Survey and patrol teams need a camera-carrying quadcopter that one person can set down on open ground, launch and service in the field. It films and maps with a small action camera that must stay steady while the aircraft tilts. It also carries a second load, such as a sensor or a spare pack, under the body. The camera must be free to look sideways without the landing gear in front of it. The pilot needs a live picture and a control link that holds whichever way the aircraft faces. Teams fly in dry weather, often from dusty ground, and wiring and electronics on the body must be covered.

The aircraft must take the teams' present packs: 22.2 V, 4,000 mAh, 100 A, 138 x 44 x 38 mm, 560 g. Their accessories clip to two 10 mm round rails on 60 mm centres.

| Need | Target or limit |
|---|---|
| Diagonal between rotor axes | 690 mm |
| Mass ready to fly, without second load | at most 2.5 kg |
| Second load | 0.7 kg, up to the size of a pack |
| Camera | 59 x 41 x 21 mm, up to 90 g |
| Full thrust | 22 N a rotor |
| Flight on one pack | 12 min at 300 W mean draw |
| Camera pointing | 100° to each side; straight down to 25° up; horizon held to 40° of bank |
| Height on the ground | at most 350 mm |
| Ground to camera, however it is turned | at least 75 mm |
| Landing gear in flight | wholly above the level camera, within 8 s |
| Landing | twice the loaded weight, on level ground |
| Control range | 500 m at 2.4 GHz |
| Volume | 1,000 a year |
| Factory cost, without camera and pack | at most 900 dollars, first-year tooling included |

## Design

**1. Four rotors for 3.2 kg**

I plan for the 2.5 kg limit plus the 0.7 kg load: 3.2 x 9.81 = 31 N, or 7.8 N a rotor. Full thrust is 4 x 22 = 88 N, 2.8 times that.

- The rotor axes lie 690/√2 = 488 mm apart. Propellers of 19 in (483 mm) would leave 5 mm between tips. At 12 in (305 mm), hovering takes a third more induced power, which rises as 1/diameter. I choose 16 in (406 mm), with 82 mm between tips.
- Induced power is T^1.5/√(2ρA) = 39 W a rotor, 156 W in all, so 300 W leaves room for losses.
- With a propeller 70 % as good as ideal, hover needs about 0.17 N m and full thrust 0.47 N m at 5,300 rpm. The motor gives 0.25 rated and 0.5 peak. Its bought 330 rpm/V stator gives 9.55/330 = 0.029 N m an ampere.
- The bell runs on two 4 x 9 x 4 bearings. A washer and clip under the lower one take the thrust.

**2. Pack above, load below, camera ahead**

- The pack lies across the upper plate, which leaves the tray's underside for the load. It sits 26 mm aft to offset the gimbal. Full balance would need it about 80 mm further back, beyond the plate's end.
- The camera's yaw axis is 126 mm ahead of the centre. Hung under the load instead, the camera would need legs 38 mm taller, taking the height from 306 to 344 mm, almost the limit, and raising the landing moment.
- The load passes 6 mm under the leg drives, and its front face is 90 mm behind the yaw axis.

**3. Stiff arms between cheap plates**

- Thrust bends an arm by 22 N x 235 mm = 5.2 N m at its outer root clamp. A 16 x 14 carbon tube has a section modulus of 166 mm³, so it sees 31 MPa. Phenolic tube would bend several times as far, so the arms are carbon.
- The body is two 2 mm phenolic laminate plates, 22 mm apart. Carbon sheet is stiffer, but costs several times as much and shields radio. The cost limit decides for laminate.
- Lightening windows in the lower plate, 20 cm² in all, and an open gap between the plates would let dust onto the boards. The lower plate therefore has holes only for leads and screws, which costs 5.5 g, and four 2 mm foam strips close the gap to about 1 mm from the arm clamps. Slit foam fills the two lower lead slots, and braided sleeves cover the leads below; both yield to the leads and are not drawn. Heat leaves through the upper plate's windows and the canopy's vents.
- Each arm sits in two pairs of moulded clamps, 67 mm apart. A lip on the inner pair sets how far it goes in.

**4. Legs that fold, and lock without the motor**

- Fixed legs would stand in a sideways picture. These swing 70°, from a 20° splay to horizontal.
- A landing puts 31 N on each leg; I take 32 N. The skid lies 69 mm outside the pivot, so the moment is 2.2 N m. A gearmotor at the pivot would have to hold that, against the drive's 0.7 N m peak.
- Instead, an M4 screw moves a nut whose pins run in straight cheek slots and in a fork on the leg. With the leg down, the fork's slot lies 10° off the screw. The pins carry 2.2 N m/15.2 mm = 145 N, of which only sin 10°, 25 N, points along the screw. The cheeks take the rest.
- Lifting a 55 g leg needs at most 0.055 x 9.81 x 0.2 = 0.11 N m; the drive gives 0.45. The stroke takes 70/12 = 5.8 s.
- The leg tube sees about 13 MPa, so phenolic tube is enough.

**5. Three equal motors hold the camera**

- Yaw, roll and pitch use the same direct-drive motor, rated 0.03 N m; only the stop grooves in the bells differ. The camera is set off centre to balance the pitch motor. I estimate 3 N mm left on roll and 5.5 on pitch.
- Wires pass through the hollow shafts. A tooth on each base meets the ends of a groove in its bell, so the wires cannot be overwound and no slip ring is needed.
- Pitch reaches 65° up: the 25° asked for and 40° of tilt. A stop at 30° would lose the horizon on the low side of a 40° bank.
- Four rubber balls carry the gimbal on its rail plate.

**6. A radio link past pack and carbon**

One aerial would be shaded by the pack, boards and arms from some side. The receiver therefore has two, in the canopy's nose and tail and at right angles. Each bare tip is 31 mm, a quarter of the 123 mm wave, and stays at least 30 mm from the plate's end. A separate 5.8 GHz transmitter by the front right motor sends the live picture.

**7. 82 A, with one key to cut it**

- Four rotors at 20 A and about 2 A for the rest make 82 A. The pack gives 100 A.
- The 10 AWG leads run aft, away from the compass. The plus side passes through a 90 A fuse and an arming key that hangs behind the tray.
- 16 AWG pairs run inside the arms to plugs in their tips. A fault could burn such a lead before the 90 A fuse opens, so each arm has its own 30 A fuse on the power board, half as much again as the rotor's 20 A. These fuses must be tested at throttle peaks before release, as a blown fuse costs a rotor. The gimbal feed has its own plug on the tray.
- The leg controller has its own fuse and 5 V supply, so a fault there leaves the flight controller running.

**8. Making 1,000 a year**

- *Plates:* routed from sheet, so a hole can move without a new tool.
- *Root clamps, rail clips, tees, propellers:* PA6-GF30 mouldings. There are 16 root clamp halves and eight clips in each craft, which repays the moulds. They need draft.
- *Canopy:* 1.2 mm ABS, vacuum formed over one raised tool. An injection mould this size would load each first-year craft heavily. The walls must lean, and the vents are routed afterwards.
- *Aerial holders:* one of each a craft, so printed in PA12 without a mould.
- *Motor and gimbal parts:* turned and milled 6061, with steel flux rings and shafts. The leg screws are stainless steel and their nuts brass. Fork and cheeks are 7075 for the pin loads.
- *Flat and bent brackets:* laser-cut 5052.
- *Bought:* carbon tubes, stators, magnets, bearings, gearmotors, speed controllers, radio gear, gimbal electronics, plugs, fuses, foam, sleeves and screws.

**Order of assembly**

1. Build the motors, clamp them to the arms in a jig and tie on the speed controllers.
2. Build the leg drives, legs and gimbal as units.
3. Fit clamps, hangers, boards and leg drives to the lower plate, then the foam along its edges and in its lead slots.
4. Fit aerial holders and deck posts to the upper plate, and close the body.
5. Slide in each arm, level the motors, bolt the arms and mate their plugs. Fit the legs.
6. Fit tray, rails and gimbal, then the camera.
7. Fit electronics, pack, canopy and propellers. The arming key goes in last before flight.

**Service**

- The canopy pulls off hook-and-loop pads, which frees the pack's two straps.
- With the canopy off, an arm comes out after four screws and its plug. At the rear the pack comes off first, since it covers two of the screws; the front right arm also carries the video lead.
- The gimbal slides off the rails once its leads are unplugged and its four clips are loose.

**Check against the brief**

- Diagonal: met, 690 mm.
- Mass: narrowly missed on paper; to be weighed. Bought parts 1.36 kg, made parts about 0.97, screws and bearings 0.13, leads 0.09 and foam, sleeves and arm fuses 0.01 make 2.56 kg. With the leg switches still to be added, about 0.1 kg must come out before release, first from the milled gimbal parts and the propellers; how thin these can be has to be worked out from their loads.
- Second load: met; it fits under the tray, which sees about 6 MPa at 7 N and 12 MPa in a hard landing, of the roughly 100 MPa that phenolic laminate bears in bending.
- Camera: met; the cradle fits that size, the gimbal is rated for 90 g, and the 5.5 N mm left on pitch is well within the motor's 30. How steady the picture stays in flight is to be tested.
- Thrust: 22 N a rotor, to be tested. The flux ring's 0.8 mm wall is thin for 24 poles, so peak torque needs proving.
- Flight: 300 W x 0.2 h = 60 Wh of the pack's 89 Wh; mean draw to be tested.
- Pointing: met to the sides (120°), in bank and upward. Looking ahead, roll holds the horizon to 45° of bank; looking to the low side, the upper pitch stop at 65° leaves room for the full 40°. It also holds 25° up until the nose drops by 40°. Straight down is met with the craft level or nose-down; the stop is at 90°, so it is missed when the nose rises, or the side that the camera faces. The stop can't simply move: at 110° the fully rolled camera would strike the yaw arm. Before release, the arm's shape and a stop past 90° have to be worked out together.
- Height: met, 306 mm.
- Ground to camera: met, about 90 mm at the worst roll and pitch.
- Landing gear: met; folded, its lowest point is at 188 mm and the level camera's top at 158 mm. It takes 5.8 s.
- Landing: the leg tube sees 13 MPa of its roughly 100, and the nut's 3 mm pins about 65 MPa (72 N x 2.4 mm each) of brass's 125 or more. The lower plate round the leg drives is not shown to hold; its bending has to be worked out, and is to be tested.
- Range: 20 dBm less 94 dB of path leaves -74 dBm before aerial losses; to be tested with the craft facing every way. So is the live picture, as the body can shade its single aerial.
- Pack and rails: met, with room for 138 x 44 x 38 mm, 82 A of the pack's 100 A, and 10 mm rails on 60 mm centres; the canopy takes no higher pack.
- Dry, dusty use: covering met. The canopy covers the upper electronics, the lower plate and foam close in the boards between the plates, and sleeves cover the leads under the body. Dust can still get in by the canopy's open rim and vents and through the upper plate's windows, so the boards need a dust test before release. The cooling of the closed-in boards needs a test before release. The motors are open and unsealed; dust life is to be tested.
- Volume: served by the processes above; machining and assembly hours for 1,000 a year are still to be worked out.
- Cost: not costed; parts, labour and first-year tooling must be added up against the 900 dollars before release. Laminate plates, the formed canopy, printed holders and one gimbal motor design serve it.

A trade-off I accept:

- The centre of mass stays about 18 mm forward, so the front rotors work about 7 % harder.

Two more points stay open:

- The body plates at full thrust are the main structural doubt. Their bending round the root clamps has to be worked out, and they need a load test before release.
- The rolled camera clears the yaw arm by only about 1 mm. The arm's new shape must leave room for tolerances and flexing.

One weak spot I don't accept; it must go before release and before any flight near people:

- The legs have no position sensor; their controller stops on rising current. A jammed leg would pass for a locked one and could tip the craft, so each drive needs a switch that closes only at the locked end and warns the pilot if it stays open. The nut stops about 1 mm from the end block, so the switch's place and the way of its lead have to be worked out.

Three changes I ask for before release are not in the model yet: it still has the lower pitch stop at 90° and the unlightened gimbal parts and propellers, and it lacks the leg switches.

design.py (build123d, millimetres) builds the pieces and their assembly, and ends with product, the parts list, where each made piece names the folder of its shop programs. Part 1 of 4:

FILE: design.py
"""690 mm X quadcopter with retracting legs, canopy and three-axis camera gimbal. The nose points to +x."""
import math
from functools import cache

from build123d import *


CARBON = "phenolic laminate"
COMPOSITE = "PA6-GF30"
ALLOY, SHEET_ALLOY, NYLON = "aluminium 6061-T6", "aluminium 5052-H32", "PA6-GF30"
RADIO_NYLON = "PA12"  # the aerial holders are free of carbon filler

# Threads and fits
PITCH = {1.6: 0.35, 2: 0.4, 2.5: 0.45, 3: 0.5, 4: 0.7}
CLEAR = {1.6: 1.8, 2: 2.2, 2.5: 2.7, 3: 3.2}
LEAD_IN = 0.3
PRESS, BEARING_PRESS = 0.02, 0.01  # interference in a hub and in a bearing's housing
PIP_HOLE, PIP_GRIP, PIP_L = 2, 0.06, 1.4  # moulded pips press into the plates, and hold clamps and clips until their screws are in
BOND = 0.04  # play of a bonded seat
DRAFT = 0.6
SPLIT = 0.25  # each half of a clamp stands so far off the tube's middle

# Body
PLATE_T, THIN_T, PLATE_GAP = 2, 1.5, 22
ARM_Z = 233
LOWER_Z, UPPER_Z = ARM_Z - PLATE_GAP / 2 - PLATE_T, ARM_Z + PLATE_GAP / 2  # undersides of the plates
FLOOR_Z, TOP_Z = LOWER_Z + PLATE_T, UPPER_Z + PLATE_T
PLATE_QUARTER = [(86, 62), (94, 70), (70, 94), (62, 86)]
RETRACT_TAB = [(30, 86), (12, 114)]
PLATE_CORNER = 3
GAP_STRIP, GAP_STRIP_AT = (132, 2, PLATE_GAP), 84.6  # foam that closes the gap between the plates, and how far out it stands
SPACER_AT, SPACER_D, SPACER_WAIST, SPACER_END, SPACER_THREAD = (16.5, 79), 5, 4.2, 6, 5.8
LEAD_SLOT, FRONT_SLOT_X, REAR_SLOT_X, MOTOR_LEAD_Y, MOTOR_LEAD_D = (12, 34), 45, -29, 43, 7  # ways for the leads
GROMMET_WALL = 1.2  # wall and lips of the grommets in these ways
BOARD_WINDOWS = [(38, 38), (38, 34)]  # over the screws and sockets of the two boards; the pack's leads pass the rear one
SIDE_WINDOW = [(16, 52), (28, 52), (46, 70), (46, 77), (26, 77), (26, 70), (16, 68)]
END_WINDOW = [(57, 35), (66, 35), (70, 43), (77, 46), (77, 50), (72, 50)]

# Arms
DIAGONAL = 690
TUBE_D, SMALL_TUBE_D, TUBE_WALL = 16, 10, 1
ARM_START, ARM_LENGTH = 41, 330
ARM_ANGLES = {"front left": 45, "rear left": 135, "rear right": 225, "front right": 315}
ROOT_AT, ROOT_PITCH, ROOT_T = (43, 110), 22, 6
ROOT_PIPS, ROOT_LIP, SADDLE_LEAD_IN = 11, 13.6, 0.5  # pitch of the pips; bore of the lip that stops the arm
ARM_PLUG, ARM_PLUG_IN = (10, 12), 28  # each half of the plug pair, and how far in from the arm's tip they meet
CLAMP_AT, CLAMP_PITCH, CLAMP_T, CLAMP_R, CLAMP_EAR, CLAMP_FLAT = 23, 23, 6, 10, 7, 4
CLAMP_WIDTH, CLAMP_SLIT, CLAMP_PLAY = 29, 0.6, 0.04
MOUNT_SIZE, MOUNT_RELIEF = (53, 29), 10
MOTOR_Z = ARM_Z + CLAMP_R + PLATE_T
CUP_WASHER = (6, 1)
ESC_SIZE, ESC_END, ESC_PLUGS, TIE_SIZE = (68, 25, 9), 26, (5, 7, 7), (3, 1)

# Rotor motor 4008, 18 slots and 24 poles; heights from its underside
BEARING_D, BEARING_W, BEARING_RACE, BEARING_SHOULDER, RACEWAY, SHAFT_D = 9, 4, 5.6, 7.6, (5, 1.2), 4
SHAFT_SEAT, SHAFT_COLLAR, SHIM = SHAFT_D - 0.01, (5.5, 0.5), (5.8, 0.5)  # a shaft slides in its bearings, and is pressed into its bell up to the collar
CLIP_GROOVE, CLIP_D, CLIP_T, SHAFT_TAIL = 3.2, 7, 0.6, 2
MOTOR_BOLTS, BASE_D, BASE_T, BASE_COLLAR, BASE_TUBE = 25, 43, 3.5, 15, 13
BASE_WINDOW, LEAD_NOTCH = (15.5, 6, 13), 8
STATOR_D, STATOR_Z, STATOR_H, SLOTS, POLES, AIR_GAP = 40, 5, 8, 18, 24, 0.5
BELL_D, RING_BORE, RING_Z, RING_TOP, RING_LEAD_IN = 45, 43.4, 4.5, 16.2, 0.2
CAP_UNDER, CAP_RIM, CAP_TOP, CAP_CROWN, CAP_NOSE = 14.4, 16.6, 17.2, 38, 8
CAP_WINDOWS, CAP_WINDOW_R, CAP_SPOKE, CAP_WINDOW_CORNER = 8, (12, 20.7), 2.6, 1.6
PROP_SEAT, PROP_SEAT_D, PROP_BOLTS = 18, 21, 12  # standard seat: 4 mm pilot, two M3 at 12 mm

# Propeller 16 x 5.5 in; rows: radius, chord, twist, thickness, height of the chord's middle, sweep
# The blade rises gently, so that its pull offsets the thrust's bending: 28 MPa in the root at 5300 rpm, 37 at 6100.
PROP_HUB_D, PROP_HUB_H, PROP_PILOT, PROP_EDGE, PROP_CAMBER, PROP_CAP_D, PROP_CAP_T = 22, 5, 4.01, 0.8, 0.04, 21, 1.5
BLADE = [(3, 20, 0, 4.5, 2.5, 0), (8, 20, 0, 4.5, 2.5, 0), (14, 20, 3, 4.5, 2.5, 0), (22, 24, 13, 4.4, 3, 0),
         (33, 32, 21, 3.9, 4, 0), (50, 41, 22, 3.2, 4.8, 0), (75, 43, 16.5, 2.6, 5.2, 0), (110, 39, 11.5, 2.2, 5.6, 0),
         (150, 31, 8.5, 1.8, 6, 0), (180, 24, 7, 1.5, 6.4, 0), (195, 17, 6.5, 1.3, 7.6, -1.5), (203, 7, 6, 1.1, 9, -4)]
FOIL = [(0, 0), (0.08, 0.6), (0.3, 1), (0.6, 0.78), (0.85, 0.33), (1, 0)]  # share of the chord, share of the thickness
PROP_ANGLES, PROP_HANDS = (-31, 28, -45, 43), (-1, 1, -1, 1)  # 1: anticlockwise from above

# Legs; y is measured outward
SPLAY, SWING, PIVOT_Y, PIVOT_Z, PIVOT_D = 20, 70, 85, 198, 3
FOOT_R = 9.5
LEG_REACH = (PIVOT_Z - FOOT_R) / math.cos(math.radians(SPLAY))
LEG_LENGTH, SKID_LENGTH = 178, 290
LEVER = 12  # from the pivot up to the lead screw
# Down-lock: the fork's slot passes beside the pivot, and lies nearly along the screw when the leg is down.
# The nut's pins then wedge between fork and cheeks, and landing loads pass by the screw.
LOCK_ANGLE, FORK_OFFSET = 10, 9.5
NUT_DOWN, NUT_UP = ((LEVER * math.cos(a) - FORK_OFFSET) / math.sin(a) for a in map(math.radians, (LOCK_ANGLE, LOCK_ANGLE + SWING)))  # from the pivot
STROKE = NUT_DOWN - NUT_UP
PIVOT_DROP = LOWER_Z - PIVOT_Z
SCREW_DROP = PIVOT_DROP - LEVER
FLANGE_W, FLANGE_Y, FLANGE_T, FLANGE_SCREW, BLOCK_SCREW, FLANGE_WINDOW = 21, (50, 113), 3.5, (7.5, 55), (3.4, 110), (12.6, 26)
RETRACT_W, WALL_Y, WALL_T, WALL_DEPTH, WALL_BORE = 12, 61, 5, 21.5, 4.02
BLOCK_Y, BLOCK_DEPTH, BLOCK_THREAD, BLOCK_BORE, DOWEL = 103, 13.3, 5.3, 2.3, (2.5, 6)
CHEEK_HOLES, CHEEK_T = [(WALL_Y + WALL_T / 2, -18.6), (BLOCK_Y + 2.5, -6.3)], 2
CHEEK_OUTLINE = [(52, -FLANGE_T), (109, -FLANGE_T), (109, -14.5), (93, -15), (90.5, -18), (90.5, -27.5), (81, -27.5), (72, -22.5), (58, -22.5), (52, -14)]
N20_SIZE, N20_GEARBOX, N20_SHAFT, N20_FLAT, N20_BOLTS, N20_THREAD = (10, 12, 24), 9, (3, 9), 1, 9, 2.6  # standard 12 mm gearmotor
HEAD_GROOVE, THRUST_WASHER = (3.4, 2), (7, 3.2, 0.5)
END_WASHER = (5, 2.2, 0.3)  # brass, on the journal: the lead screw's shoulder turns on it as the leg rises
LEAD_D, HUB_D, HUB_L, HUB_BORE_L, HUB_SCREW, END_PLAY = 4, 7, 4.6, 3.8, 2.1, 0.2
HUB_STEP, HUB_SCREW_L, LEAD_RELIEF = (6, 6.3), 3, (3, 1.1)
JOURNAL = (BLOCK_BORE - 0.3, 4.5)  # floats, since motor and nut guide the screw
NUT_D, NUT_L, NUT_PIN, NUT_SPAN, PIN_SLOT = 7, 6.4, 3, 16, 3.06
FORK_W, FORK_GAP, FORK_ROOT, FORK_R, FORK_KNEE = 11.85, 6.6, 5.5, 5, 3
FORK_SLOT, FORK_BLADE = (7, 17), [(17, 4.5), (17, 12.5), (15, 14.5), (2, 14.5)]  # along and across the slot, from the pivot
COLLAR_AT, COLLAR_T, SPIGOT_D, SPIGOT_L, SPIGOT_BORE, LEG_BOLT_AT = 8, 2, 13.75, 18, 9, 15.5
TEE_D, TEE_H, TEE_SLEEVE_D, TEE_SLEEVE_L, TEE_NECK, TEE_BLEND = 20, 31, 14.4, 38, 9, 2
TEE_EARS, TEE_EAR_D, TEE_LOW_SCREWS, TEE_SEAT, TEE_PILOT, TEE_CLEAR = (10.2, 27), 5.4, (3.4, 8.8), 6.5, 1.8, 2.4
FOOT_BORE, FOOT_DEPTH, FOOT_BLEND = 9.4, 19, 0.8
FOOT_PROFILE = [(7.5, 0), (7.5, 2.6), (6.2, 3.4), (6.2, 5.3), (8.2, 6.2), (FOOT_R, 8), (FOOT_R, 12.5), (8.2, 14.2), (6.5, 15), (6.5, 16.5), (8, 17.5), (8, 20.2), (6, 22)]

# Rails, tray and clips
RAIL_Y, RAIL_Z, RAIL_LENGTH, RAIL_START = 30, 209, 300, -135  # standard payload rails: 10 mm on 60 mm centres
HANGER_X, HANGER_R, HANGER_T, HANGER_BORE, HANGER_PITCH, HANGER_THREAD = 78, 9.5, 5, 14, 14, 4.8
GROMMET, GROMMET_BORE = (16.5, 2), 9.6
CLIP_W, CLIP_RING, CLIP_DROP, CLIP_SCREW, CLIP_POST, CLIP_EAR, CLIP_SLIT = 8, 14.4, 16, 9.5, 7.6, 3.6, 1.2
CLIP_BORE, CLIP_FOOT, CLIP_PIPS, NUT_TRAP = SMALL_TUBE_D + 0.1, (-2, 2), (0, 5), (4.96, 2)  # the trap grips an M2.5 nut by its flats
TRAY_X, TRAY_SIZE, TRAY_CLIPS, TRAY_Z = 14, (144, 70), 81, RAIL_Z - CLIP_DROP - THIN_T
TRAY_CORNER, TRAY_NOTCH, TRAY_STRAPS, TRAY_STRAP_Y = 7, (5, 20), (11, 17), 14.5

# Canopy; corners of the right half, from the rim
CANOPY_Z, CANOPY_WALL = 248, 1.2
TAIL, HIP, WAIST, JAW, CHIN, NOSE = (-128, -22, 0), (-70, -100, 0), (28, -100, 0), (50, -96, 0), (99, -56, 0), (125, -8, 0)
HAUNCH, TEMPLE, CHEEKBONE = (-70, -84, 37), (0, -81, 43), (34, -83, 28)
RIDGE = [(-20, 0, 55), (15, 0, 58), (49, 0, 56), (119, 0, 20)]
CREST = [(-102, -26, 44), (-42, -20, 50), (51, -26, 52)]
TROUGH = [(-106, 0, 33), (-44, 0, 42)]
EYE_BACK, EYE_TOP, EYE_FRONT = (36, -68, 35), (58, -43, 40), (89, -40, 33)
EYE_LOW, EYE_DEEP, EYE_SILL = (50, -85, 16), (46, -68, 17), (97, -46, 16)
SIDE_FACET = (HIP, WAIST, HAUNCH)
SHELL_FACETS = [SIDE_FACET, (TAIL, HIP, HAUNCH), (WAIST, JAW, TEMPLE), (JAW, CHIN, EYE_FRONT), (CHIN, NOSE, EYE_FRONT),
                (HAUNCH, TEMPLE, CREST[1]), (TEMPLE, CHEEKBONE, CREST[2]), (RIDGE[1], RIDGE[2], CREST[2]), (RIDGE[2], RIDGE[3], CREST[2])]
END_FACETS = [(TAIL, (TAIL[0], 0, 0), CREST[0]), (NOSE, (NOSE[0], 0, 0), RIDGE[3])]
TROUGH_FACETS = [(CREST[0], CREST[1], TROUGH[0]), (CREST[1], RIDGE[0], TROUGH[1])]
EYE_FACETS = [(EYE_LOW, EYE_SILL, EYE_DEEP), (EYE_TOP, EYE_FRONT, EYE_SILL), (EYE_BACK, EYE_TOP, EYE_DEEP), (CHEEKBONE, EYE_BACK, EYE_DEEP), (EYE_LOW, CHEEKBONE, EYE_DEEP)]
VENTS, VENT_AT, VENT_STEP, VENT_SIZE, VENT_CORNER, VENT_ANGLE = 3, (-34, 19.5), (7.5, 2.8), (17.5, 3.2), 0.8, -39
SIDE_LEAN = math.degrees(math.atan2(HAUNCH[1] - HIP[1], HAUNCH[2]))
BRACKET_T, BRACKET_L, BRACKET_IN, BRACKET_FLANGE, PAD_SIZE, PAD_UP = 1, 42, 74, 13, (30, 10, 2), 7.5

# Gimbal; motor heights from the base's face
YAW_X, ROLL_Z, PITCH_X, PITCH_Y, CAMERA_TILT = 126, 141, 143, -20, 30  # the camera lies off centre, and balances the pitch motor about the roll axis
GM_D, GM_L, GM_BASE_T, GM_PILOT, GM_PILOT_L, GM_COLLAR, GM_TUBE, GM_TUBE_TOP = 30, 16, 3.5, 12, 1, 13, 12, 11.5
GM_STATOR, GM_STATOR_Z, GM_RING, GM_RING_Z, GM_SKIRT_Z = (24, 5, 12), 5.5, (28.4, 27, 14), (4, 12), 7
GM_BASE_BOLTS, GM_BELL_BOLTS, GM_SPIGOT, GM_SHAFT_BORE, GM_LEAD_D, GM_TAIL = 19, 17, (8, 1.5), 2.2, 4.2, -4.5
GM_RANGES = {"yaw": (-120, 120), "roll": (-45, 45), "pitch": (-65, 90)}  # from level and straight ahead; pitch counts downward
GM_CLOCKS = {"yaw": 0, "roll": -90, "pitch": 180}  # each bell's angle on its base in that pose
STOP_R, STOP_AT, STOP_ARC, STOP_TOOTH, STOP_GROOVE = 5.25, 180, 30, (0.9, 1.7), (1.8, 1.6)  # a tooth on each base runs in a groove of its bell
SENSOR_MAGNET, ENCODER_D, ENCODER_T, ENCODER_POST, ENCODER_BORE = (7, 2), 24, 1, (4, 2), 4
BUS_SOCKET, BUS_SOCKET_AT, PHASE_SOCKET, PHASE_SOCKET_X = (4, 7, 1.8), (-4, 6.5), (3, 4.6, 1.8), 4
BUS_D, LINER, SLEEVE_BORE, SLEEVE_GRIP = 1.3, (1.9, 22), 3.4, 0.1
DAMPER_AT, DAMPER_H, DAMPER_D, DAMPER_NECK, DAMPER_LIP = (28, 12), 10, 11, 6, (9, 1.5)
GIMBAL_PLATE, GIMBAL_PLATE_HOLE = (74, 88), 35
BOX_Z = TRAY_Z + THIN_T + DAMPER_H
BOX_SIZE, BOX_EARS, BOX_POCKET, BOX_CHAMFER, BOX_STEP = (39, 41, 14), (69, 37), (35, 37), 8, 9.5
LID_SCREWS, LID_T, GIMBAL_BOARD_SCREWS, BOX_NOTCH, BOX_THREAD = (16, 17), 1, 15, (8, 3.5), 4.8
BOSS_D, BOSS_T, BOSS_WALL, BOSS_POCKET, BOSS_CHANNEL, BOSS_HOLE_AT, BOSS_HOLE_D = 31, 10, 3, 25, 5, 17.3, 3
COVER_D, COVER_NECK, COVER_T, COVER_PLAY = 28, 7.6, 1, 0.15
LINK_W, LINK_BLEND, LINK_CORNER = 14, 5.5, 5.5
PAD_SINK = 4.5  # for ISO 10642 M2; the heads lie flush, clear of the rolled camera
YAW_PAD_Z, YAW_PAD_T, YAW_BACK, YAW_KNEE = BOX_Z - GM_L, 4, -47, 23
ROLL_DROP = YAW_PAD_Z - ROLL_Z
ROLL_X = YAW_X + YAW_BACK + BOSS_T  # face of the roll motor's base
ROLL_PAD_T, ROLL_KNEE, PITCH_AHEAD, PITCH_OUT = 4, -19, PITCH_X - ROLL_X - GM_L, PITCH_Y - GM_L
YAW_SIDE = [(GM_D / 2, 0), (-GM_D / 2, 0), (YAW_BACK, -YAW_KNEE), (YAW_BACK, -ROLL_DROP - BOSS_D / 2),
            (YAW_BACK + BOSS_T, -ROLL_DROP - BOSS_D / 2), (YAW_BACK + BOSS_T, -YAW_KNEE), (-12, -YAW_PAD_T), (GM_D / 2, -YAW_PAD_T)]
ROLL_PLAN = [(0, GM_D / 2), (0, ROLL_KNEE - ROLL_PAD_T), (15, PITCH_OUT - BOSS_T), (PITCH_AHEAD + BOSS_D / 2, PITCH_OUT - BOSS_T),
             (PITCH_AHEAD + BOSS_D / 2, PITCH_OUT), (16, PITCH_OUT), (ROLL_PAD_T, ROLL_KNEE), (ROLL_PAD_T, GM_D / 2)]
CAMERA_SIZE, CAMERA_Y, CAMERA_Z, CAMERA_BACK, LENS, LENS_AT = (21, 59, 41), 6, -4, -14, (22, 8), (48, 7)  # standard action camera
CRADLE_T, CRADLE_R, CRADLE_BACK, CRADLE_END, CAMERA_POST_Z, CAMERA_PAD = 2, 14, CAMERA_BACK - 1, 62, 23.5, (1.5, 44, 24)
SENSOR_SIZE, SENSOR_X = (5, 10, 3), -8

# Video transmitter beside the front right motor, along and across its arm
VTX_SIZE, VTX_AT, VTX_FOOT, ANTENNA_D, ANTENNA_AT = (54, 12, 22), (2, 22.5, -22), (30, 11, 8), 19, (-13, 31.5, -25)
VTX_SCREWS = [(9, 1, -4), (29, 1, -4)]
VTX_T, VTX_BRACKET_Y, VTX_TAB, VTX_BRACKET_DROP, VTX_NOTCH = 2, 19.5, (20.2, 27, 8.2), 31, 4

# Electronics and battery
BATTERY_SIZE, BATTERY_X = (44, 138, 38), -26  # lies across the body
BATTERY_PAD = (40, 20, 3)  # one under each strap; they lift the pack off the screw heads
STRAP_Y, STRAP_W, STRAP_T = 56, 16, 1
POST_X, POST_Y = (57, 80), 28
DECK_SIZE = (35, 66)
DECK_X, DECK_Z = sum(POST_X) / 2, TOP_Z + PLATE_GAP
CONTROLLER_SIZE, CONTROLLER_X, CONTROLLER_PAD = (32, 44, 13), 69, 2
GPS_SIZE, RECEIVER_SIZE, RECEIVER_AT = (32, 9), (20, 36, 11), (9.5, -42)
MONITOR_SIZE, MONITOR_AT, PACK_PLUG_AT = (40, 25, 11), (47, 54), (-66, 46)
BOARD_T, BOARD_SPACER, BOARD_Z = 1.6, (5, 4), FLOOR_Z + 4
POWER_BOARD, POWER_CHAMFER, POWER_HOLES = (70, 62), 17, 30.5  # standard 30.5 mm electronics pattern
PACK_HOLE, ROTOR_HOLE, PAYLOAD_HOLE, SIGNAL_HOLE = 3.6, 1.9, 1.3, 0.8
PACK_PADS, KEY_PADS, PAYLOAD_PADS = (-4.5, -13), (13, 4.5), [(21.5, -8), (21.5, -4.5)]  # y of the pack's plus and minus, y of the key's feed and return; plus and minus
POWER_OUTPUT, SIGNAL_OUTPUT = (27, 4), 32  # along and across an arm
ARM_FUSE, ARM_FUSE_AT = (10, 3, 3), 12  # on the power board, in line with each arm's plus lead
PACK_LEAD, ROTOR_LEAD, PAYLOAD_LEAD = 4.8, 2.6, 2  # 10, 16 and 20 AWG in silicone
POWER_SOCKETS = {"controller": (28, 5), "gimbal": (28, -8.5), "legs": (-6.5, 24), "video": (6, -24)}
RETRACT_SOCKETS = {"supply": (17, 4), "left": (9, 14), "right": (1, 14)}
RETRACT_BOARD, RETRACT_CHAMFER, RETRACT_BOARD_X, RETRACT_HOLES = (42, 44), 4, -62, (34, 28)
XT60, XT60_X, XT90, XT90_POLES = (16, 16, 8), -1, (19, 20, 10), 11  # each half of a mated pair; standard XT60 and XT90 plugs
KEY_L, KEY_AT, KEY_TILT = 12, (-87, -10, 189.3), 29  # the arming key, and where it meets its hanging socket

# The receiver's two aerials stand at right angles in the canopy's nose and tail, clear of carbon and metal; sizes from the upper plate's end
AERIAL_D, AERIAL_TIP, AERIAL_BEND = 1.4, 31, 5  # coaxial lead; its bare tip is a quarter wave at 2.4 GHz
NOSE_AERIAL, NOSE_SLEEVE = (30, 4), 16  # out and up to the tip, which lies across the craft; length of its sleeve
TAIL_AERIAL, TAIL_RAKE = (31.5, 7.5), 30  # out and up to the tip's lower end; it leans with the canopy's tail
PLATE_END, NOSE_HOLDER_Y, TAIL_HOLDER_Y = PLATE_QUARTER[0][0], -39, -23
HOLDER_FOOT, HOLDER_LIP, HOLDER_SCREW, HOLDER_HOLE = (10, 8, 3), (3, 20), 6, 3.2
HOLDER_ARM, HOLDER_EYE, GUIDE_D, GUIDE_BORE = 4, (6, 4), 4.4, 2  # the eye lies beside the foot, over the plate at the nose and under it at the tail

BASED = (Align.CENTER, Align.CENTER, Align.MIN)
HUNG = (Align.CENTER, Align.CENTER, Align.MAX)
ALONG_Y = Rot(-90, 0, 0)  # a piece's +z to +y
ALONG_X = Rot(0, 90, 0)  # a piece's +z to +x


# ---------------------------------------------------------------- shared features

def corners(x, y):
    return [(x, y), (-x, y), (-x, -y), (x, -y)]


def polar(r, angle):
    return r * math.cos(math.radians(angle)), r * math.sin(math.radians(angle))


def turned(point, angle):
    (c, s), (x, y) = polar(1, angle), point
    return x * c - y * s, x * s + y * c


def bolt_circle(d, count, first):
    return [polar(d / 2, first + 360 * k / count) for k in range(count)]


def all_round(quarter):
    """An outline that is symmetric about both axes, from its first quarter."""
    half = quarter + [(-x, y) for x, y in reversed(quarter)]
    return half + [(x, -y) for x, y in reversed(half)]


def octagon(size, cut):
    return all_round([(size[0] / 2, size[1] / 2 - cut), (size[0] / 2 - cut, size[1] / 2)])


def rounded(points, radius):
    """A polygon with rounded corners."""
    anticlockwise = sum(a[0] * b[1] - a[1] * b[0] for a, b in zip(points, points[1:] + points[:1])) > 0
    with BuildSketch() as shape:
        Polygon(*(points if anticlockwise else points[::-1]), align=None)
        if radius:
            fillet(shape.vertices(), radius)
    return shape.sketch


def spun(profile):
    """The solid that a profile of (radius, z) gives about the z axis."""
    with BuildPart() as solid:
        revolve(Plane.XZ * rounded(profile, 0), Axis.Z)
    return solid.part


def drilled_depth(d, depth):
    return depth + 2 * PITCH[d]


def tapped(d, depth):
    """Blind tapped holes, down from the current locations."""
    Cylinder(d / 2, depth, align=HUNG, mode=Mode.SUBTRACT)
    Cylinder((d - PITCH[d]) / 2, drilled_depth(d, depth), align=HUNG, mode=Mode.SUBTRACT)


def core_pin(d, length):
    """A moulded hole up from z = 0, where it is narrowest."""
    return Solid.make_cone(d / 2, d / 2 + length * math.tan(math.radians(DRAFT)), length)


def pip():
    """Stands on z = 0, with a lead-in."""
    r = (PIP_HOLE + PIP_GRIP) / 2
    return spun([(0, 0), (r, 0), (r, PIP_L - LEAD_IN), (r - LEAD_IN, PIP_L), (0, PIP_L)])


def arc_slot(radius, start, end, width):
    """A round-ended band about the origin, between two angles."""
    with BuildSketch() as band:
        with BuildLine() as middle:
            CenterArc((0, 0), radius, start, end - start)
        SlotArc(middle.wire(), width)
    return band.sketch


def bend_profile(length, flange, thickness, angle):
    """Section of a bent sheet: a leg along -x with its underside on y = 0, and a flange that turns up at the origin; inner radius one thickness."""
    def on_bend(r, a, run=0):
        return Vector(polar(r, a - 90)) + Vector(0, 2 * thickness) + Vector(polar(run, a))
    with BuildSketch() as section:
        with BuildLine():
            Polyline((0, thickness), (-length, thickness), (-length, 0), (0, 0))
            for r in (thickness, 2 * thickness):
                ThreePointArc(on_bend(r, 0), on_bend(r, angle / 2), on_bend(r, angle))
            Polyline(on_bend(2 * thickness, angle), on_bend(2 * thickness, angle, flange), on_bend(thickness, angle, flange), on_bend(thickness, angle))
        make_face()
    return section.sketch


# ---------------------------------------------------------------- standard parts

def make_cap_screw(d, length):
    head, key = {1.6: (3, 1.5), 2: (3.8, 1.5), 2.5: (4.5, 2), 3: (5.5, 2.5)}[d]
    with BuildPart() as screw:
        Cylinder(head / 2, d, align=BASED)
        chamfer(screw.edges().sort_by(Axis.Z)[-1], d / 10)
        Cylinder(d / 2, length, align=HUNG)
        with BuildSketch(Plane.XY.offset(d)):
            RegularPolygon(key / 2, 6, major_radius=False)
        extrude(amount=-0.55 * d, mode=Mode.SUBTRACT)
    return screw.part


def make_button_screw(d, length):
    head, height, key = {2.5: (4.7, 1.4, 1.5), 3: (5.7, 1.65, 2)}[d]
    with BuildPart() as screw:
        add(spun([(0, -length), (d / 2, -length), (d / 2, 0), (head / 2, 0), (head / 2, 0.2), (0.42 * head, 0.55 * height), (0.23 * head, height), (0, height)]))
        with BuildSketch(Plane.XY.offset(height)):
            RegularPolygon(key / 2, 6, major_radius=False)
        extrude(amount=-0.6 * height, mode=Mode.SUBTRACT)
    return screw.part


def make_countersunk_screw(d, length):
    head, key = {2: (4.5, 1.3)}[d]
    with BuildPart() as screw:
        add(spun([(0, -length), (d / 2, -length), (d / 2, (d - head) / 2), (head / 2, 0), (0, 0)]))
        with BuildSketch():
            RegularPolygon(key / 2, 6, major_radius=False)
        extrude(amount=-0.4 * d, mode=Mode.SUBTRACT)
    return screw.part


def make_pan_screw(d, length):
    head, height = {2: (4, 1.6), 2.2: (4.2, 1.8)}[d]
    with BuildPart() as screw:
        add(spun([(0, -length), (0.3 * d, -length), (d / 2, 0.6 - length), (d / 2, 0), (head / 2, 0), (head / 2, height / 2), (0.3 * head, height), (0, height)]))
        with Locations((0, 0, height)), PolarLocations(0, 2, 0, 180):
            Box(d, 0.5, 0.9, align=HUNG, mode=Mode.SUBTRACT)
    return screw.part


def make_nut(d):
    """Nylon-insert nut."""
    flats, body, height = {2.5: (5, 2, 2.75), 3: (5.5, 2.4, 4)}[d]
    with BuildPart() as nut:
        with BuildSketch():
            RegularPolygon(flats / 2, 6, major_radius=False)
        extrude(amount=body)
        Cylinder(0.47 * flats, height, align=BASED)
        Hole(d / 2)
    return nut.part


def make_ring(outer, bore, height):
    """Washers, sleeves, plain spacers and tubes."""
    with BuildPart() as ring:
        Cylinder(outer / 2, height, align=BASED)
        Hole(bore / 2)
    return ring.part


def ball_row(play):
    """The balls in the inner ring's raceway, as one band"""
    d, width = RACEWAY
    return Pos(0, 0, (BEARING_W - width + play) / 2) * make_ring(BEARING_SHOULDER, d + play, width - play)


def make_outer_ring():
    """A bearing's outer ring with its balls and recessed shields."""
    with BuildPart() as ring:
        add(make_ring(BEARING_D, BEARING_RACE + 0.02, BEARING_W))
        with Locations((0, 0, 0), (0, 0, BEARING_W)):
            Cylinder(BEARING_SHOULDER / 2, 0.5, mode=Mode.SUBTRACT)
        add(ball_row(0.02))
    return ring.part


def make_inner_ring():
    with BuildPart() as ring:
        add(make_ring(BEARING_RACE, SHAFT_D, BEARING_W))
        add(ball_row(0), mode=Mode.SUBTRACT)
    return ring.part


def make_pin(d, length):
    with BuildPart() as pin:
        Cylinder(d / 2, length, align=BASED)
        chamfer(pin.edges().filter_by(GeomType.CIRCLE), LEAD_IN)
    return pin.part


def make_set_screw():
    with BuildPart() as screw:
        Cylinder(1, HUB_SCREW_L, align=HUNG)
        with BuildSketch():
            RegularPolygon(0.45, 6, major_radius=False)
        extrude(amount=-0.8, mode=Mode.SUBTRACT)
    return screw.part


def make_e_clip():
    with BuildPart() as clip:
        Cylinder(CLIP_D / 2, CLIP_T, align=BASED)
        Hole(CLIP_GROOVE / 2)
        Box(CLIP_D, 0.85 * CLIP_GROOVE, 2 * CLIP_T, align=(Align.MIN, Align.CENTER, Align.CENTER), mode=Mode.SUBTRACT)
    return clip.part


def make_lead_grommet(radius, size=None, panel=PLATE_T, wall=GROMMET_WALL):
    """For a round hole, or a slot of this size and corner radius, in a panel that lies on z = 0."""
    with BuildPart() as grommet:
        for z, grow, height, mode in ((-wall, wall, wall, Mode.ADD), (0, 0, panel, Mode.ADD), (panel, wall, wall, Mode.ADD), (-wall, -wall, panel + 2 * wall, Mode.SUBTRACT)):
            with BuildSketch(Plane.XY.offset(z)):
                if size:
                    RectangleRounded(size[0] + 2 * grow, size[1] + 2 * grow, radius + grow)
                else:
                    Circle(radius + grow)
            extrude(amount=height, mode=mode)
    return grommet.part


def make_block(size, radius=2):
    """Pads and cased units, standing on z = 0."""
    with BuildPart() as block:
        with BuildSketch():
            RectangleRounded(size[0], size[1], radius)
        extrude(amount=size[2])
    return block.part


# ---------------------------------------------------------------- body

ROOT_HOLES = [turned((r, side * ROOT_PITCH / 2), a) for a in ARM_ANGLES.values() for r in ROOT_AT for side in (1, -1)]
ROOT_PIP_HOLES = [turned((r, side * ROOT_PIPS / 2), a) for a in ARM_ANGLES.values() for r in ROOT_AT for side in (1, -1)]
HANGER_AT = [(x, y) for x in (HANGER_X, -HANGER_X) for y in (RAIL_Y, -RAIL_Y)]
HANGER_HOLES = [(x, y + side * HANGER_PITCH / 2) for x, y in HANGER_AT for side in (1, -1)]
FLANGE_HOLES, BLOCK_HOLES = ([(x, y), (-x, y)] for x, y in (FLANGE_SCREW, BLOCK_SCREW))
RETRACT_MOUNT_HOLES = [turned(p, a) for a in (0, 180) for p in FLANGE_HOLES + BLOCK_HOLES]
POWER_BOARD_HOLES = corners(POWER_HOLES / 2, POWER_HOLES / 2)
RETRACT_BOARD_HOLES = corners(RETRACT_HOLES[0] / 2, RETRACT_HOLES[1] / 2)
BOARD_HOLES = POWER_BOARD_HOLES + [(RETRACT_BOARD_X + x, y) for x, y in RETRACT_BOARD_HOLES]
POST_AT = [(x, y) for x in POST_X for y in (POST_Y, -POST_Y)]
HOLDER_HOLES = [(PLATE_END - HOLDER_SCREW, NOSE_HOLDER_Y), (HOLDER_SCREW - PLATE_END, TAIL_HOLDER_Y)]
STRAP_SLOTS = [(BATTERY_X + x, y) for x, y in corners((BATTERY_SIZE[0] + STRAP_T) / 2, STRAP_Y)]


def plate_sketch(quarter, windows):
    """What both body plates share: outline, the front slot, and holes for clamps and spacers; windows are cut in every corner."""
    with BuildSketch() as plate:
        add(rounded(all_round(quarter), PLATE_CORNER))
        for sx, sy in corners(1, 1):
            for window in windows:
                add(rounded([(sx * x, sy * y) for x, y in window], 1.8), mode=Mode.SUBTRACT)
        with Locations((FRONT_SLOT_X, 0)):
            RectangleRounded(*LEAD_SLOT, PLATE_CORNER, mode=Mode.SUBTRACT)
        with Locations(*ROOT_HOLES, *corners(*SPACER_AT)):
            Circle(CLEAR[2.5] / 2, mode=Mode.SUBTRACT)
        with Locations(*ROOT_PIP_HOLES):
            Circle(PIP_HOLE / 2, mode=Mode.SUBTRACT)
    return plate.sketch


def make_lower_plate():
    with BuildPart() as plate:
        with BuildSketch():
            add(plate_sketch(PLATE_QUARTER + RETRACT_TAB, []))  # no windows, to keep dust off the boards
            with Locations((REAR_SLOT_X, 0)):
                RectangleRounded(*LEAD_SLOT, PLATE_CORNER, mode=Mode.SUBTRACT)
            with Locations((0, MOTOR_LEAD_Y), (0, -MOTOR_LEAD_Y)):
                Circle(MOTOR_LEAD_D / 2, mode=Mode.SUBTRACT)
            with Locations(*HANGER_HOLES, *RETRACT_MOUNT_HOLES, *BOARD_HOLES):
                Circle(CLEAR[2.5] / 2, mode=Mode.SUBTRACT)
        extrude(amount=PLATE_T)
    return plate.part


def make_upper_plate():
    with BuildPart() as plate:
        with BuildSketch():
            add(plate_sketch(PLATE_QUARTER, [SIDE_WINDOW, END_WINDOW]))
            for x, size in zip((0, RETRACT_BOARD_X), BOARD_WINDOWS):
                with Locations((x, 0)):
                    RectangleRounded(*size, PLATE_CORNER, mode=Mode.SUBTRACT)
            with Locations(*STRAP_SLOTS):
                SlotOverall(STRAP_W + 5, 3.5, rotation=90, mode=Mode.SUBTRACT)
            with Locations(*POST_AT, *[(x, side * y) for x, y in HOLDER_HOLES for side in (1, -1)]):  # the plate fits either way up
                Circle(CLEAR[2.5] / 2, mode=Mode.SUBTRACT)
        extrude(amount=PLATE_T)
    return plate.part


def make_upper_deck():
    with BuildPart() as deck:
        with BuildSketch():
            RectangleRounded(*DECK_SIZE, 5)
            with GridLocations(0, 40, 1, 2):
                SlotOverall(24, 5, mode=Mode.SUBTRACT)
            with Locations(*[(x - DECK_X, y) for x, y in POST_AT]):
                Circle(CLEAR[2.5] / 2, mode=Mode.SUBTRACT)
        extrude(amount=THIN_T)
    return deck.part


def make_tail_strip():
    """The gap's rear strip, with a notch for the tail aerial's lead."""
    with BuildPart() as strip:
        add(make_block(GAP_STRIP, 0.5))
        with Locations((TAIL_HOLDER_Y - HOLDER_EYE[0], 0, PLATE_GAP)):
            Box(4, 4, 8, mode=Mode.SUBTRACT)
    return strip.part


def spacer_profile():
    r, waist = SPACER_D / 2, SPACER_WAIST / 2
    half = [(r - LEAD_IN, 0), (r, LEAD_IN), (r, SPACER_END), (waist, SPACER_END + 1)]
    return half + [(x, PLATE_GAP - z) for x, z in reversed(half)]


def make_spacer():
    with BuildPart() as spacer:
        add(spun([(0, 0), *spacer_profile(), (0, PLATE_GAP)]))
        with Locations(Pos(0, 0, PLATE_GAP), Rot(180, 0, 0)):
            tapped(2.5, SPACER_THREAD)
    return spacer.part


def saddle(lip):
    """The room for the arm along x, with a lead-in at its outer end."""
    r, face, stop = (TUBE_D + CLAMP_PLAY) / 2, ROOT_T / 2, ARM_START - ROOT_AT[0]
    back = [(ROOT_LIP / 2, -ROOT_T), (ROOT_LIP / 2, stop), (r, stop)] if lip else [(r, -ROOT_T)]
    return ALONG_X * spun([(0, -ROOT_T), *back, (r, face - SADDLE_LEAD_IN), (r + 2 * SADDLE_LEAD_IN, face + SADDLE_LEAD_IN), (0, face + SADDLE_LEAD_IN)])


def make_root_clamp(lip=False):
    """One half; z = 0 is the tube's middle."""
    with BuildPart() as clamp:
        with BuildSketch(Plane.XY.offset(SPLIT)):
            SlotCenterToCenter(ROOT_PITCH, ROOT_T + 0.4, rotation=90)
        extrude(amount=PLATE_GAP / 2 - SPLIT, taper=1)
        add(saddle(lip), mode=Mode.SUBTRACT)
        with Locations(Pos(0, 0, PLATE_GAP / 2) * Rot(180, 0, 0)), GridLocations(0, ROOT_PITCH, 1, 2):
            add(core_pin(CLEAR[2.5], PLATE_GAP / 2), mode=Mode.SUBTRACT)
        with Locations((0, 0, PLATE_GAP / 2)), GridLocations(0, ROOT_PIPS, 1, 2):
            add(pip())
    return clamp.part


def make_inner_clamp():
    """Its lip sets the arm's length, and keeps the leads off the tube's edge."""
    return make_root_clamp(lip=True)


def make_tube(d, length):
    return make_ring(d, d - 2 * TUBE_WALL, length)


def make_rail_hanger():
    """Lies flat; y runs up to the lower plate."""
    top = LOWER_Z - RAIL_Z
    with BuildPart() as hanger:
        with BuildSketch():
            Circle(HANGER_R)
            Rectangle(2 * HANGER_R, top, align=(Align.CENTER, Align.MIN))
            Circle(HANGER_BORE / 2, mode=Mode.SUBTRACT)
        extrude(amount=HANGER_T / 2, both=True)
        with Locations(*[Pos(side * HANGER_PITCH / 2, top, 0) * Rot(-90, 0, 0) for side in (1, -1)]):
            tapped(2.5, HANGER_THREAD)
    return hanger.part


def make_grommet():
    half = [(GROMMET_BORE / 2, HANGER_T / 2 + GROMMET[1]), (GROMMET[0] / 2 - 1, HANGER_T / 2 + GROMMET[1]),
            (GROMMET[0] / 2, HANGER_T / 2 + 1), (GROMMET[0] / 2, HANGER_T / 2), (HANGER_BORE / 2, HANGER_T / 2)]
    return spun(half + [(r, -z) for r, z in reversed(half)])


def nut_trap(height=CLIP_W):
    """The hexagon pocket in a rail clip's ear, up from z = 0."""
    with BuildPart() as trap:
        with BuildSketch():
            RegularPolygon(NUT_TRAP[0] / 2, 6, major_radius=False, rotation=30)
        extrude(amount=height)
    return trap.part


def make_rail_clip():
    """A slit ring on a post. One screw from below shuts the ring and carries the plate; y is up."""
    inner, outer, top = CLIP_SCREW - CLIP_POST / 2, CLIP_SCREW + CLIP_POST / 2, CLIP_EAR + NUT_TRAP[1]
    toe, instep = CLIP_FOOT[0], CLIP_FOOT[1] - CLIP_DROP
    with BuildPart() as clip:
        with BuildSketch():
            Circle(CLIP_RING / 2)
            Polygon((0, top), (0, -CLIP_RING / 2 + 1), (inner, -CLIP_RING / 2 - 2), (inner, instep), (toe, instep), (toe, -CLIP_DROP), (outer, -CLIP_DROP), (outer, top), align=None)
        extrude(amount=CLIP_W / 2, taper=DRAFT, dir=(0, 0, 1))
        mirror(about=Plane.XY)
        Hole(CLIP_BORE / 2)
        chamfer([edge for edge in clip.edges().filter_by(GeomType.CIRCLE) if abs(edge.radius - CLIP_BORE / 2) < 0.01], SADDLE_LEAD_IN)
        with BuildSketch():
            Rectangle(2 * outer, CLIP_SLIT, align=(Align.MIN, Align.CENTER))
        slit = extrude(amount=CLIP_W, taper=-DRAFT, mode=Mode.SUBTRACT)
        mirror(slit, about=Plane.XY, mode=Mode.SUBTRACT)
        with Locations(*[Pos(CLIP_SCREW, 0, 0) * Rot(a, 0, 0) for a in (90, -90)]):
            add(core_pin(CLEAR[2.5], CLIP_DROP), mode=Mode.SUBTRACT)
        with Locations(Pos(CLIP_SCREW, CLIP_EAR, 0) * ALONG_Y):
            add(nut_trap(), mode=Mode.SUBTRACT)
        with Locations(*[Pos(x, 0.1 - CLIP_DROP, 0) * Rot(90, 0, 0) for x in CLIP_PIPS]):
            add(pip())
    return clip.part


def clip_holes(x, side):
    """Screw and pip holes for four rail clips, whose ears point outward (side 1) or inward (-1)."""
    with BuildSketch() as holes:
        with Locations(*corners(x, RAIL_Y + side * CLIP_SCREW)):
            Circle(CLEAR[2.5] / 2)
        with Locations(*[point for y in CLIP_PIPS for point in corners(x, RAIL_Y + side * y)]):
            Circle(PIP_HOLE / 2)
    return holes.sketch


def make_battery_tray():
    """A load up to the pack's size hangs across its middle, clear of screw heads, legs and gimbal; the strap windows keep it there."""
    (end, side), (deep, wide) = (v / 2 for v in TRAY_SIZE), TRAY_NOTCH
    with BuildPart() as tray:
        with BuildSketch():
            add(rounded(all_round([(end - deep, wide / 2), (end, wide / 2 + deep), (end, side - TRAY_CORNER), (end - TRAY_CORNER, side)]), PLATE_CORNER))
            with Locations(*corners((BATTERY_SIZE[0] + TRAY_STRAPS[0]) / 2, TRAY_STRAP_Y)):
                RectangleRounded(*TRAY_STRAPS, 2, mode=Mode.SUBTRACT)
            with Locations(*corners(22, side - 7), *corners(56, side - 9)):
                SlotOverall(19, 4, mode=Mode.SUBTRACT)
            with Locations(*corners(52, 9)):
                SlotOverall(21, 11, mode=Mode.SUBTRACT)
            add(clip_holes(TRAY_CLIPS / 2, -1), mode=Mode.SUBTRACT)
        extrude(amount=THIN_T)
    return tray.part


# ---------------------------------------------------------------- canopy

def facet(points, inset=0, side=1):
    """The plane through three corners, facing out and moved in by inset; side -1 is the left half."""
    a, b, c = (Vector(x, side * y, z) for x, y, z in points)
    out = (b - a).cross(c - a).normalized()
    out = out if out.Z > 0 else -out
    return Plane(a - out * inset, z_dir=out)


def faceted(facets, inset, size, sides=(1, -1), keep=Keep.BOTTOM):
    """A block cut back to these facets."""
    with BuildPart() as block:
        Box(size, size, size)
        for points in facets:
            for side in sides:
                split(bisect_by=facet(points, inset, side), keep=keep)
    return block.part


@cache
def canopy_body(inset, floor):
    with BuildPart() as body:
        add(faceted(SHELL_FACETS, inset, 360))
        add(faceted(END_FACETS, inset, 340, (1,)), mode=Mode.INTERSECT)
        add(faceted(TROUGH_FACETS, inset, 400, keep=Keep.TOP), mode=Mode.SUBTRACT)
        for side in (1, -1):
            add(faceted(EYE_FACETS, inset, 400, (side,), Keep.TOP), mode=Mode.SUBTRACT)
        split(bisect_by=Plane.XY.offset(floor), keep=Keep.TOP)
    return body.part


def side_wall(side):
    """The outside of the canopy's side wall, with its origin on the rim."""
    return Plane((0, side * HIP[1], 0), x_dir=(1, 0, 0), z_dir=facet(SIDE_FACET, 0, side).z_dir)


def vent_sketch(side):
    with BuildSketch() as vents:
        with Locations(*[(VENT_AT[0] + k * VENT_STEP[0], side * (VENT_AT[1] + k * VENT_STEP[1])) for k in range(VENTS)]):
            RectangleRounded(*VENT_SIZE, VENT_CORNER, rotation=side * VENT_ANGLE)
    return side_wall(side) * vents.sketch


def make_canopy():
    with BuildPart() as canopy:
        add(canopy_body(0, 0))
        add(canopy_body(CANOPY_WALL, -1), mode=Mode.SUBTRACT)
        for side in (1, -1):
            extrude(vent_sketch(side), amount=3 * CANOPY_WALL, both=True, mode=Mode.SUBTRACT)
    return canopy.part


# The bracket's flange lies one pad inside the canopy's wall.
BRACKET_BEND_Y = (-HIP[1] + (CANOPY_Z - TOP_Z - 2 * BRACKET_T) * math.tan(math.radians(SIDE_LEAN))
                  - (CANOPY_WALL + PAD_SIZE[2] + 2 * BRACKET_T) / math.cos(math.radians(SIDE_LEAN)))


def make_canopy_bracket():
    """y = 0 is where the bend starts."""
    with BuildPart() as bracket:
        extrude(Plane.YZ * bend_profile(BRACKET_BEND_Y - BRACKET_IN, BRACKET_FLANGE, BRACKET_T, 90 + SIDE_LEAN), amount=BRACKET_L / 2, both=True)
        with Locations(*[(side * SPACER_AT[0], SPACER_AT[1] - BRACKET_BEND_Y, 0) for side in (1, -1)]):
            Hole(CLEAR[2.5] / 2, 2 * BRACKET_T)
    return bracket.part


# ---------------------------------------------------------------- motor mounts

def clamp_outline():
    with BuildSketch() as outline:
        Circle(math.hypot(CLAMP_R, CLAMP_FLAT / 2))
        with Locations((0, -CLAMP_EAR)):
            Rectangle(CLAMP_WIDTH, CLAMP_EAR + CLAMP_R + 1, align=(Align.CENTER, Align.MIN))
        fillet([v for v in outline.vertices() if abs(v.Y + CLAMP_EAR) < 0.01 and abs(v.X) < CLAMP_R], 3)
        Rectangle(2 * CLAMP_WIDTH, 2 * CLAMP_R, mode=Mode.INTERSECT)
    return outline.sketch


def make_motor_clamp():
    """A collar that is slit on one side. It lies flat; the origin is the tube's middle and y is up."""
    with BuildPart() as clamp:
        extrude(clamp_outline(), amount=CLAMP_T / 2, both=True)
        Hole((TUBE_D + CLAMP_PLAY) / 2)
        Box(CLAMP_WIDTH, CLAMP_SLIT, 2 * CLAMP_T, align=(Align.MIN, Align.CENTER, Align.CENTER), mode=Mode.SUBTRACT)
        with Locations(Rot(-90, 0, 0)), GridLocations(CLAMP_PITCH, 0, 2, 1):
            Hole(2.5 / 2)
            Cylinder(CLEAR[2.5] / 2, CLAMP_R, align=BASED, mode=Mode.SUBTRACT)
    return clamp.part


CLAMP_HOLES = corners(CLAMP_AT, CLAMP_PITCH / 2)
MOTOR_HOLES = bolt_circle(MOTOR_BOLTS, 4, 45)  # standard face of a 40 mm stator motor: four M3 on a 25 mm circle


def make_motor_plate():
    with BuildPart() as plate:
        with BuildSketch():
            RectangleRounded(*MOUNT_SIZE, 2.5)
            Circle(MOUNT_RELIEF / 2, mode=Mode.SUBTRACT)
            with GridLocations(33, 0, 2, 1):
                SlotOverall(12, 5, rotation=90, mode=Mode.SUBTRACT)
            with Locations(*CLAMP_HOLES):
                Circle(CLEAR[2.5] / 2, mode=Mode.SUBTRACT)
            with Locations(*MOTOR_HOLES):
                Circle(CLEAR[3] / 2, mode=Mode.SUBTRACT)
        extrude(amount=PLATE_T)
    return plate.part


ESC_Z = -CLAMP_R - ESC_SIZE[2] / 2


def make_speed_controller():
    """Sleeved board with two capacitors at its outer end and three bullet sockets at its inner end."""
    length, width, height = ESC_SIZE
    with BuildPart() as esc:
        with BuildSketch(Plane.YZ.offset(-3)):
            SlotOverall(width, height)
        extrude(amount=3 - length)
        with BuildSketch(Plane.YZ):
            with GridLocations(width - height, 0, 2, 1):
                Circle(height / 2 - 0.6)
            Rectangle(width - height, 4.5)
        extrude(amount=-4)
        with Locations(Plane.YZ), GridLocations(width - height, 0, 2, 1):
            Hole(height / 2 - 1.4, 0.4)  # the sleeve's rim stands round each capacitor's end
        with BuildSketch(Plane.YZ.offset(-length)):
            with GridLocations(ESC_PLUGS[2], 0, 3, 1):
                Circle(ESC_PLUGS[0] / 2)
        extrude(amount=-ESC_PLUGS[1])
    return esc.part

def make_cable_tie():
    """Runs round the arm and the speed controller."""
    end, r = (ESC_SIZE[1] - ESC_SIZE[2]) / 2, ESC_SIZE[2] / 2
    lean = math.degrees(math.atan2(ESC_Z, end)) + math.degrees(math.acos((TUBE_D / 2 - r) / math.hypot(end, ESC_Z)))
    with BuildPart() as tie:
        with BuildSketch(Plane.YZ):
            for grow, mode in ((TIE_SIZE[1], Mode.ADD), (0, Mode.SUBTRACT)):
                top, low = Vector(polar(TUBE_D / 2 + grow, lean)), Vector(end, ESC_Z) + Vector(polar(r + grow, lean))
                with BuildLine():
                    RadiusArc((0, TUBE_D / 2 + grow), top, TUBE_D / 2 + grow)
                    Line(top, low)
                    RadiusArc(low, (end, ESC_Z - r - grow), r + grow)
                    Line((end, ESC_Z - r - grow), (0, ESC_Z - r - grow))
                    mirror(about=Plane.YZ)
                make_face(mode=mode)
        extrude(amount=TIE_SIZE[0] / 2, both=True)
    return tie.part


def make_transmitter_bracket():
    """Hangs from two clamp screws; z = 0 is the motor plate's top, y = 0 where the bend starts."""
    start, end, inner = VTX_TAB
    reach = VTX_BRACKET_Y - VTX_T - inner
    with BuildPart() as bracket:
        section = Plane((0, 0, VTX_T), x_dir=(0, 1, 0), z_dir=(-1, 0, 0)) * bend_profile(reach, VTX_BRACKET_DROP, VTX_T, 90)
        extrude(section, amount=end, both=True)
        Box(2 * start, 4 * reach, 2 * VTX_NOTCH, mode=Mode.SUBTRACT)
        with Locations(*[(side * CLAMP_AT, CLAMP_PITCH / 2 - VTX_BRACKET_Y + VTX_T, 0) for side in (1, -1)]):
            Hole(CLEAR[2.5] / 2, 2 * VTX_T)
    return bracket.part


def make_transmitter():
    """Case with its heat sink and antenna socket; the origin is a lower corner of the face that is taped."""
    length, thick, height = VTX_SIZE
    with BuildPart() as vtx:
        Box(*VTX_SIZE, align=Align.MIN)
        fillet(vtx.edges().filter_by(Axis.Y), 3)
        with Locations((3, 1, 0)):
            Box(*VTX_FOOT, align=(Align.MIN, Align.MIN, Align.MAX))
        with Locations(Pos(30, 0, 12) * Rot(90, 0, 0)):
            Box(7, 3, 1, mode=Mode.SUBTRACT)  # channel display
        with Locations(*[Pos(x, y, z) * Rot(90, 0, 0) for x, y, z in VTX_SCREWS]):
            add(spun([(0, 0), (1.9, 0), (1.9, 0.4), (1.1, 0.9), (0, 0.9)]))  # case screws
    return vtx.part


def make_antenna():
    """Mushroom antenna on a short stem along +z."""
    with BuildPart() as antenna:
        Sphere(ANTENNA_D / 2)
        Cylinder(3, VTX_AT[0] + 3 - ANTENNA_AT[0], align=BASED)
    return antenna.part


# ---------------------------------------------------------------- rotor motors and propellers

BASE_TOP = STATOR_Z + STATOR_H


def housing_bore(bottom, top):
    """Two bearing seats with a shoulder between them, as (radius, z) from the top down."""
    seat, shoulder = (BEARING_D - BEARING_PRESS) / 2, BEARING_SHOULDER / 2
    return [(seat + LEAD_IN, top), (seat, top - LEAD_IN), (seat, top - BEARING_W), (shoulder, top - BEARING_W),
            (shoulder, bottom + BEARING_W), (seat, bottom + BEARING_W), (seat, bottom + LEAD_IN), (seat + LEAD_IN, bottom)]


def housing_outside(d, thick, collar, stator_z, tube, top):
    """Disc, collar and stator seat, as (radius, z) from the disc's underside up."""
    return [(d / 2 - LEAD_IN, 0), (d / 2, LEAD_IN), (d / 2, thick - LEAD_IN), (d / 2 - LEAD_IN, thick), (collar / 2, thick), (collar / 2, stator_z),
            ((tube - BOND) / 2, stator_z), ((tube - BOND) / 2, top - LEAD_IN), (tube / 2 - LEAD_IN, top)]


BASE_OUTSIDE = housing_outside(BASE_D, BASE_T, BASE_COLLAR, STATOR_Z, BASE_TUBE, BASE_TOP)


def base_windows():
    at, wide, long = BASE_WINDOW
    with BuildSketch() as windows:
        with PolarLocations(at, 3, -90, 270):
            SlotOverall(long, wide, rotation=90)
        with Locations((-BASE_D / 2, 0)):
            SlotOverall(BASE_D - 2 * at + wide, LEAD_NOTCH)
    return windows.sketch


def make_motor_base():
    with BuildPart() as base:
        add(spun(BASE_OUTSIDE + housing_bore(0, BASE_TOP)))
        extrude(base_windows(), amount=BASE_T, mode=Mode.SUBTRACT)
        with Locations(*MOTOR_HOLES):
            Hole(3 / 2)
    return base.part


def make_stator(d=STATOR_D, height=STATOR_H, slots=SLOTS, bore=BASE_TUBE, yoke=23, tooth=1.6):
    """Laminated core."""
    with BuildPart() as core:
        with BuildSketch():
            Circle(d / 2)
            Circle(d / 2 - 0.8, mode=Mode.SUBTRACT)
            with PolarLocations(d / 2, slots, 180 / slots):
                Rectangle(3, 1.4, mode=Mode.SUBTRACT)
            Circle(yoke / 2)
            with PolarLocations((d + yoke) / 4 - 0.5, slots):
                Rectangle((d - yoke) / 2, tooth)
            Circle(bore / 2, mode=Mode.SUBTRACT)
        extrude(amount=height)
    return core.part


def make_winding(d=STATOR_D, height=STATOR_H, slots=SLOTS, yoke=23, tooth=1.6, build=1):
    """One coil on each tooth, linked by a ring under the yoke; z = 0 is the core's underside."""
    inner, outer = yoke / 2 + 0.1, d / 2 - 1.1
    with BuildPart() as winding:
        with Locations((0, 0, height / 2)), PolarLocations((inner + outer) / 2, slots):
            Box(outer - inner, tooth + 1.8 * build, height + 2 * build)
            Box(outer - inner, tooth, height, mode=Mode.SUBTRACT)
        with BuildSketch(Plane.XY.offset(-0.2 * build)):
            Circle(inner + 0.6)
            Circle(inner - 0.4, mode=Mode.SUBTRACT)
        extrude(amount=-0.6 * build)
    return winding.part


def make_magnets(outer=RING_BORE - BOND, bore=STATOR_D + 2 * AIR_GAP, height=CAP_UNDER - STATOR_Z, poles=POLES, length=STATOR_H):
    """Arc magnets of this length in a spacing comb, whose back seats on the cap."""
    with BuildPart() as magnets:
        Cylinder(outer / 2, height, align=BASED)
        Hole(bore / 2)
        with PolarLocations(outer / 2, poles):
            Box(outer - bore + 1, 0.8, length, align=BASED, mode=Mode.SUBTRACT)
    return magnets.part


def make_flux_ring():
    with BuildPart() as ring:
        Cylinder(BELL_D / 2, RING_TOP - RING_Z, align=BASED)
        chamfer(ring.edges().sort_by(Axis.Z)[0], LEAD_IN)
        Hole(RING_BORE / 2)
        chamfer(ring.edges().group_by(Axis.Z)[-1].sort_by(SortBy.RADIUS)[0], RING_LEAD_IN)
    return ring.part


CAP_SPIGOT, CAP_FOOT = (RING_BORE - BOND) / 2, BASE_TOP + SHAFT_COLLAR[1]
CAP_UNDERSIDE = [(CAP_NOSE / 2, CAP_FOOT), (CAP_NOSE / 2, CAP_UNDER), (CAP_SPIGOT - 0.2, CAP_UNDER), (CAP_SPIGOT, CAP_UNDER + 0.2), (CAP_SPIGOT, RING_TOP), (BELL_D / 2, RING_TOP)]
CAP_TOPSIDE = [(BELL_D / 2, CAP_RIM), (CAP_CROWN / 2, CAP_TOP), (PROP_SEAT_D / 2, CAP_TOP), (PROP_SEAT_D / 2, PROP_SEAT)]
PROP_HOLES = bolt_circle(PROP_BOLTS, 2, 0)


def cap_windows():
    with BuildSketch() as windows:
        Circle(CAP_WINDOW_R[1])
        Circle(CAP_WINDOW_R[0], mode=Mode.SUBTRACT)
        with PolarLocations(BELL_D / 4, CAP_WINDOWS, 180 / CAP_WINDOWS):
            Rectangle(BELL_D / 2, CAP_SPOKE, mode=Mode.SUBTRACT)
        fillet(windows.vertices(), CAP_WINDOW_CORNER)
    return windows.sketch


def hub_bore(top, mouth):
    """A bell's seat for its shaft, as (radius, z) from the top down to the lead-in."""
    r = (SHAFT_SEAT - PRESS) / 2
    return [(r, top), (r, mouth + LEAD_IN), (r + LEAD_IN, mouth)]


def make_bell_cap():
    with BuildPart() as cap:
        add(spun([*CAP_UNDERSIDE, *CAP_TOPSIDE, *hub_bore(PROP_SEAT, CAP_FOOT)]))
        extrude(cap_windows(), amount=PROP_SEAT, mode=Mode.SUBTRACT)
        with Locations(*PROP_HOLES):
            Hole(3 / 2)
    return cap.part


def shaft_profile(tail, lower, upper, top):
    """As (radius, z) from the tail up; the clip's groove lies one shim below the lower bearing's face, and the collar on the upper one's."""
    r, groove, (collar, thick) = SHAFT_SEAT / 2, lower - SHIM[1], SHAFT_COLLAR
    return [(r - LEAD_IN, tail), (r, tail + LEAD_IN), (r, groove - 0.7), (CLIP_GROOVE / 2, groove - 0.7), (CLIP_GROOVE / 2, groove), (r, groove),
            (r, upper), (collar / 2, upper), (collar / 2, upper + thick), (r, upper + thick), (r, top - LEAD_IN), (r - LEAD_IN, top)]


SHAFT_TOP = PROP_SEAT + PROP_HUB_H + PROP_CAP_T
MOTOR_SHAFT = shaft_profile(-SHAFT_TAIL, 0, BASE_TOP, SHAFT_TOP)


def make_motor_shaft():
    return spun([(0, -SHAFT_TAIL), *MOTOR_SHAFT, (0, SHAFT_TOP)])
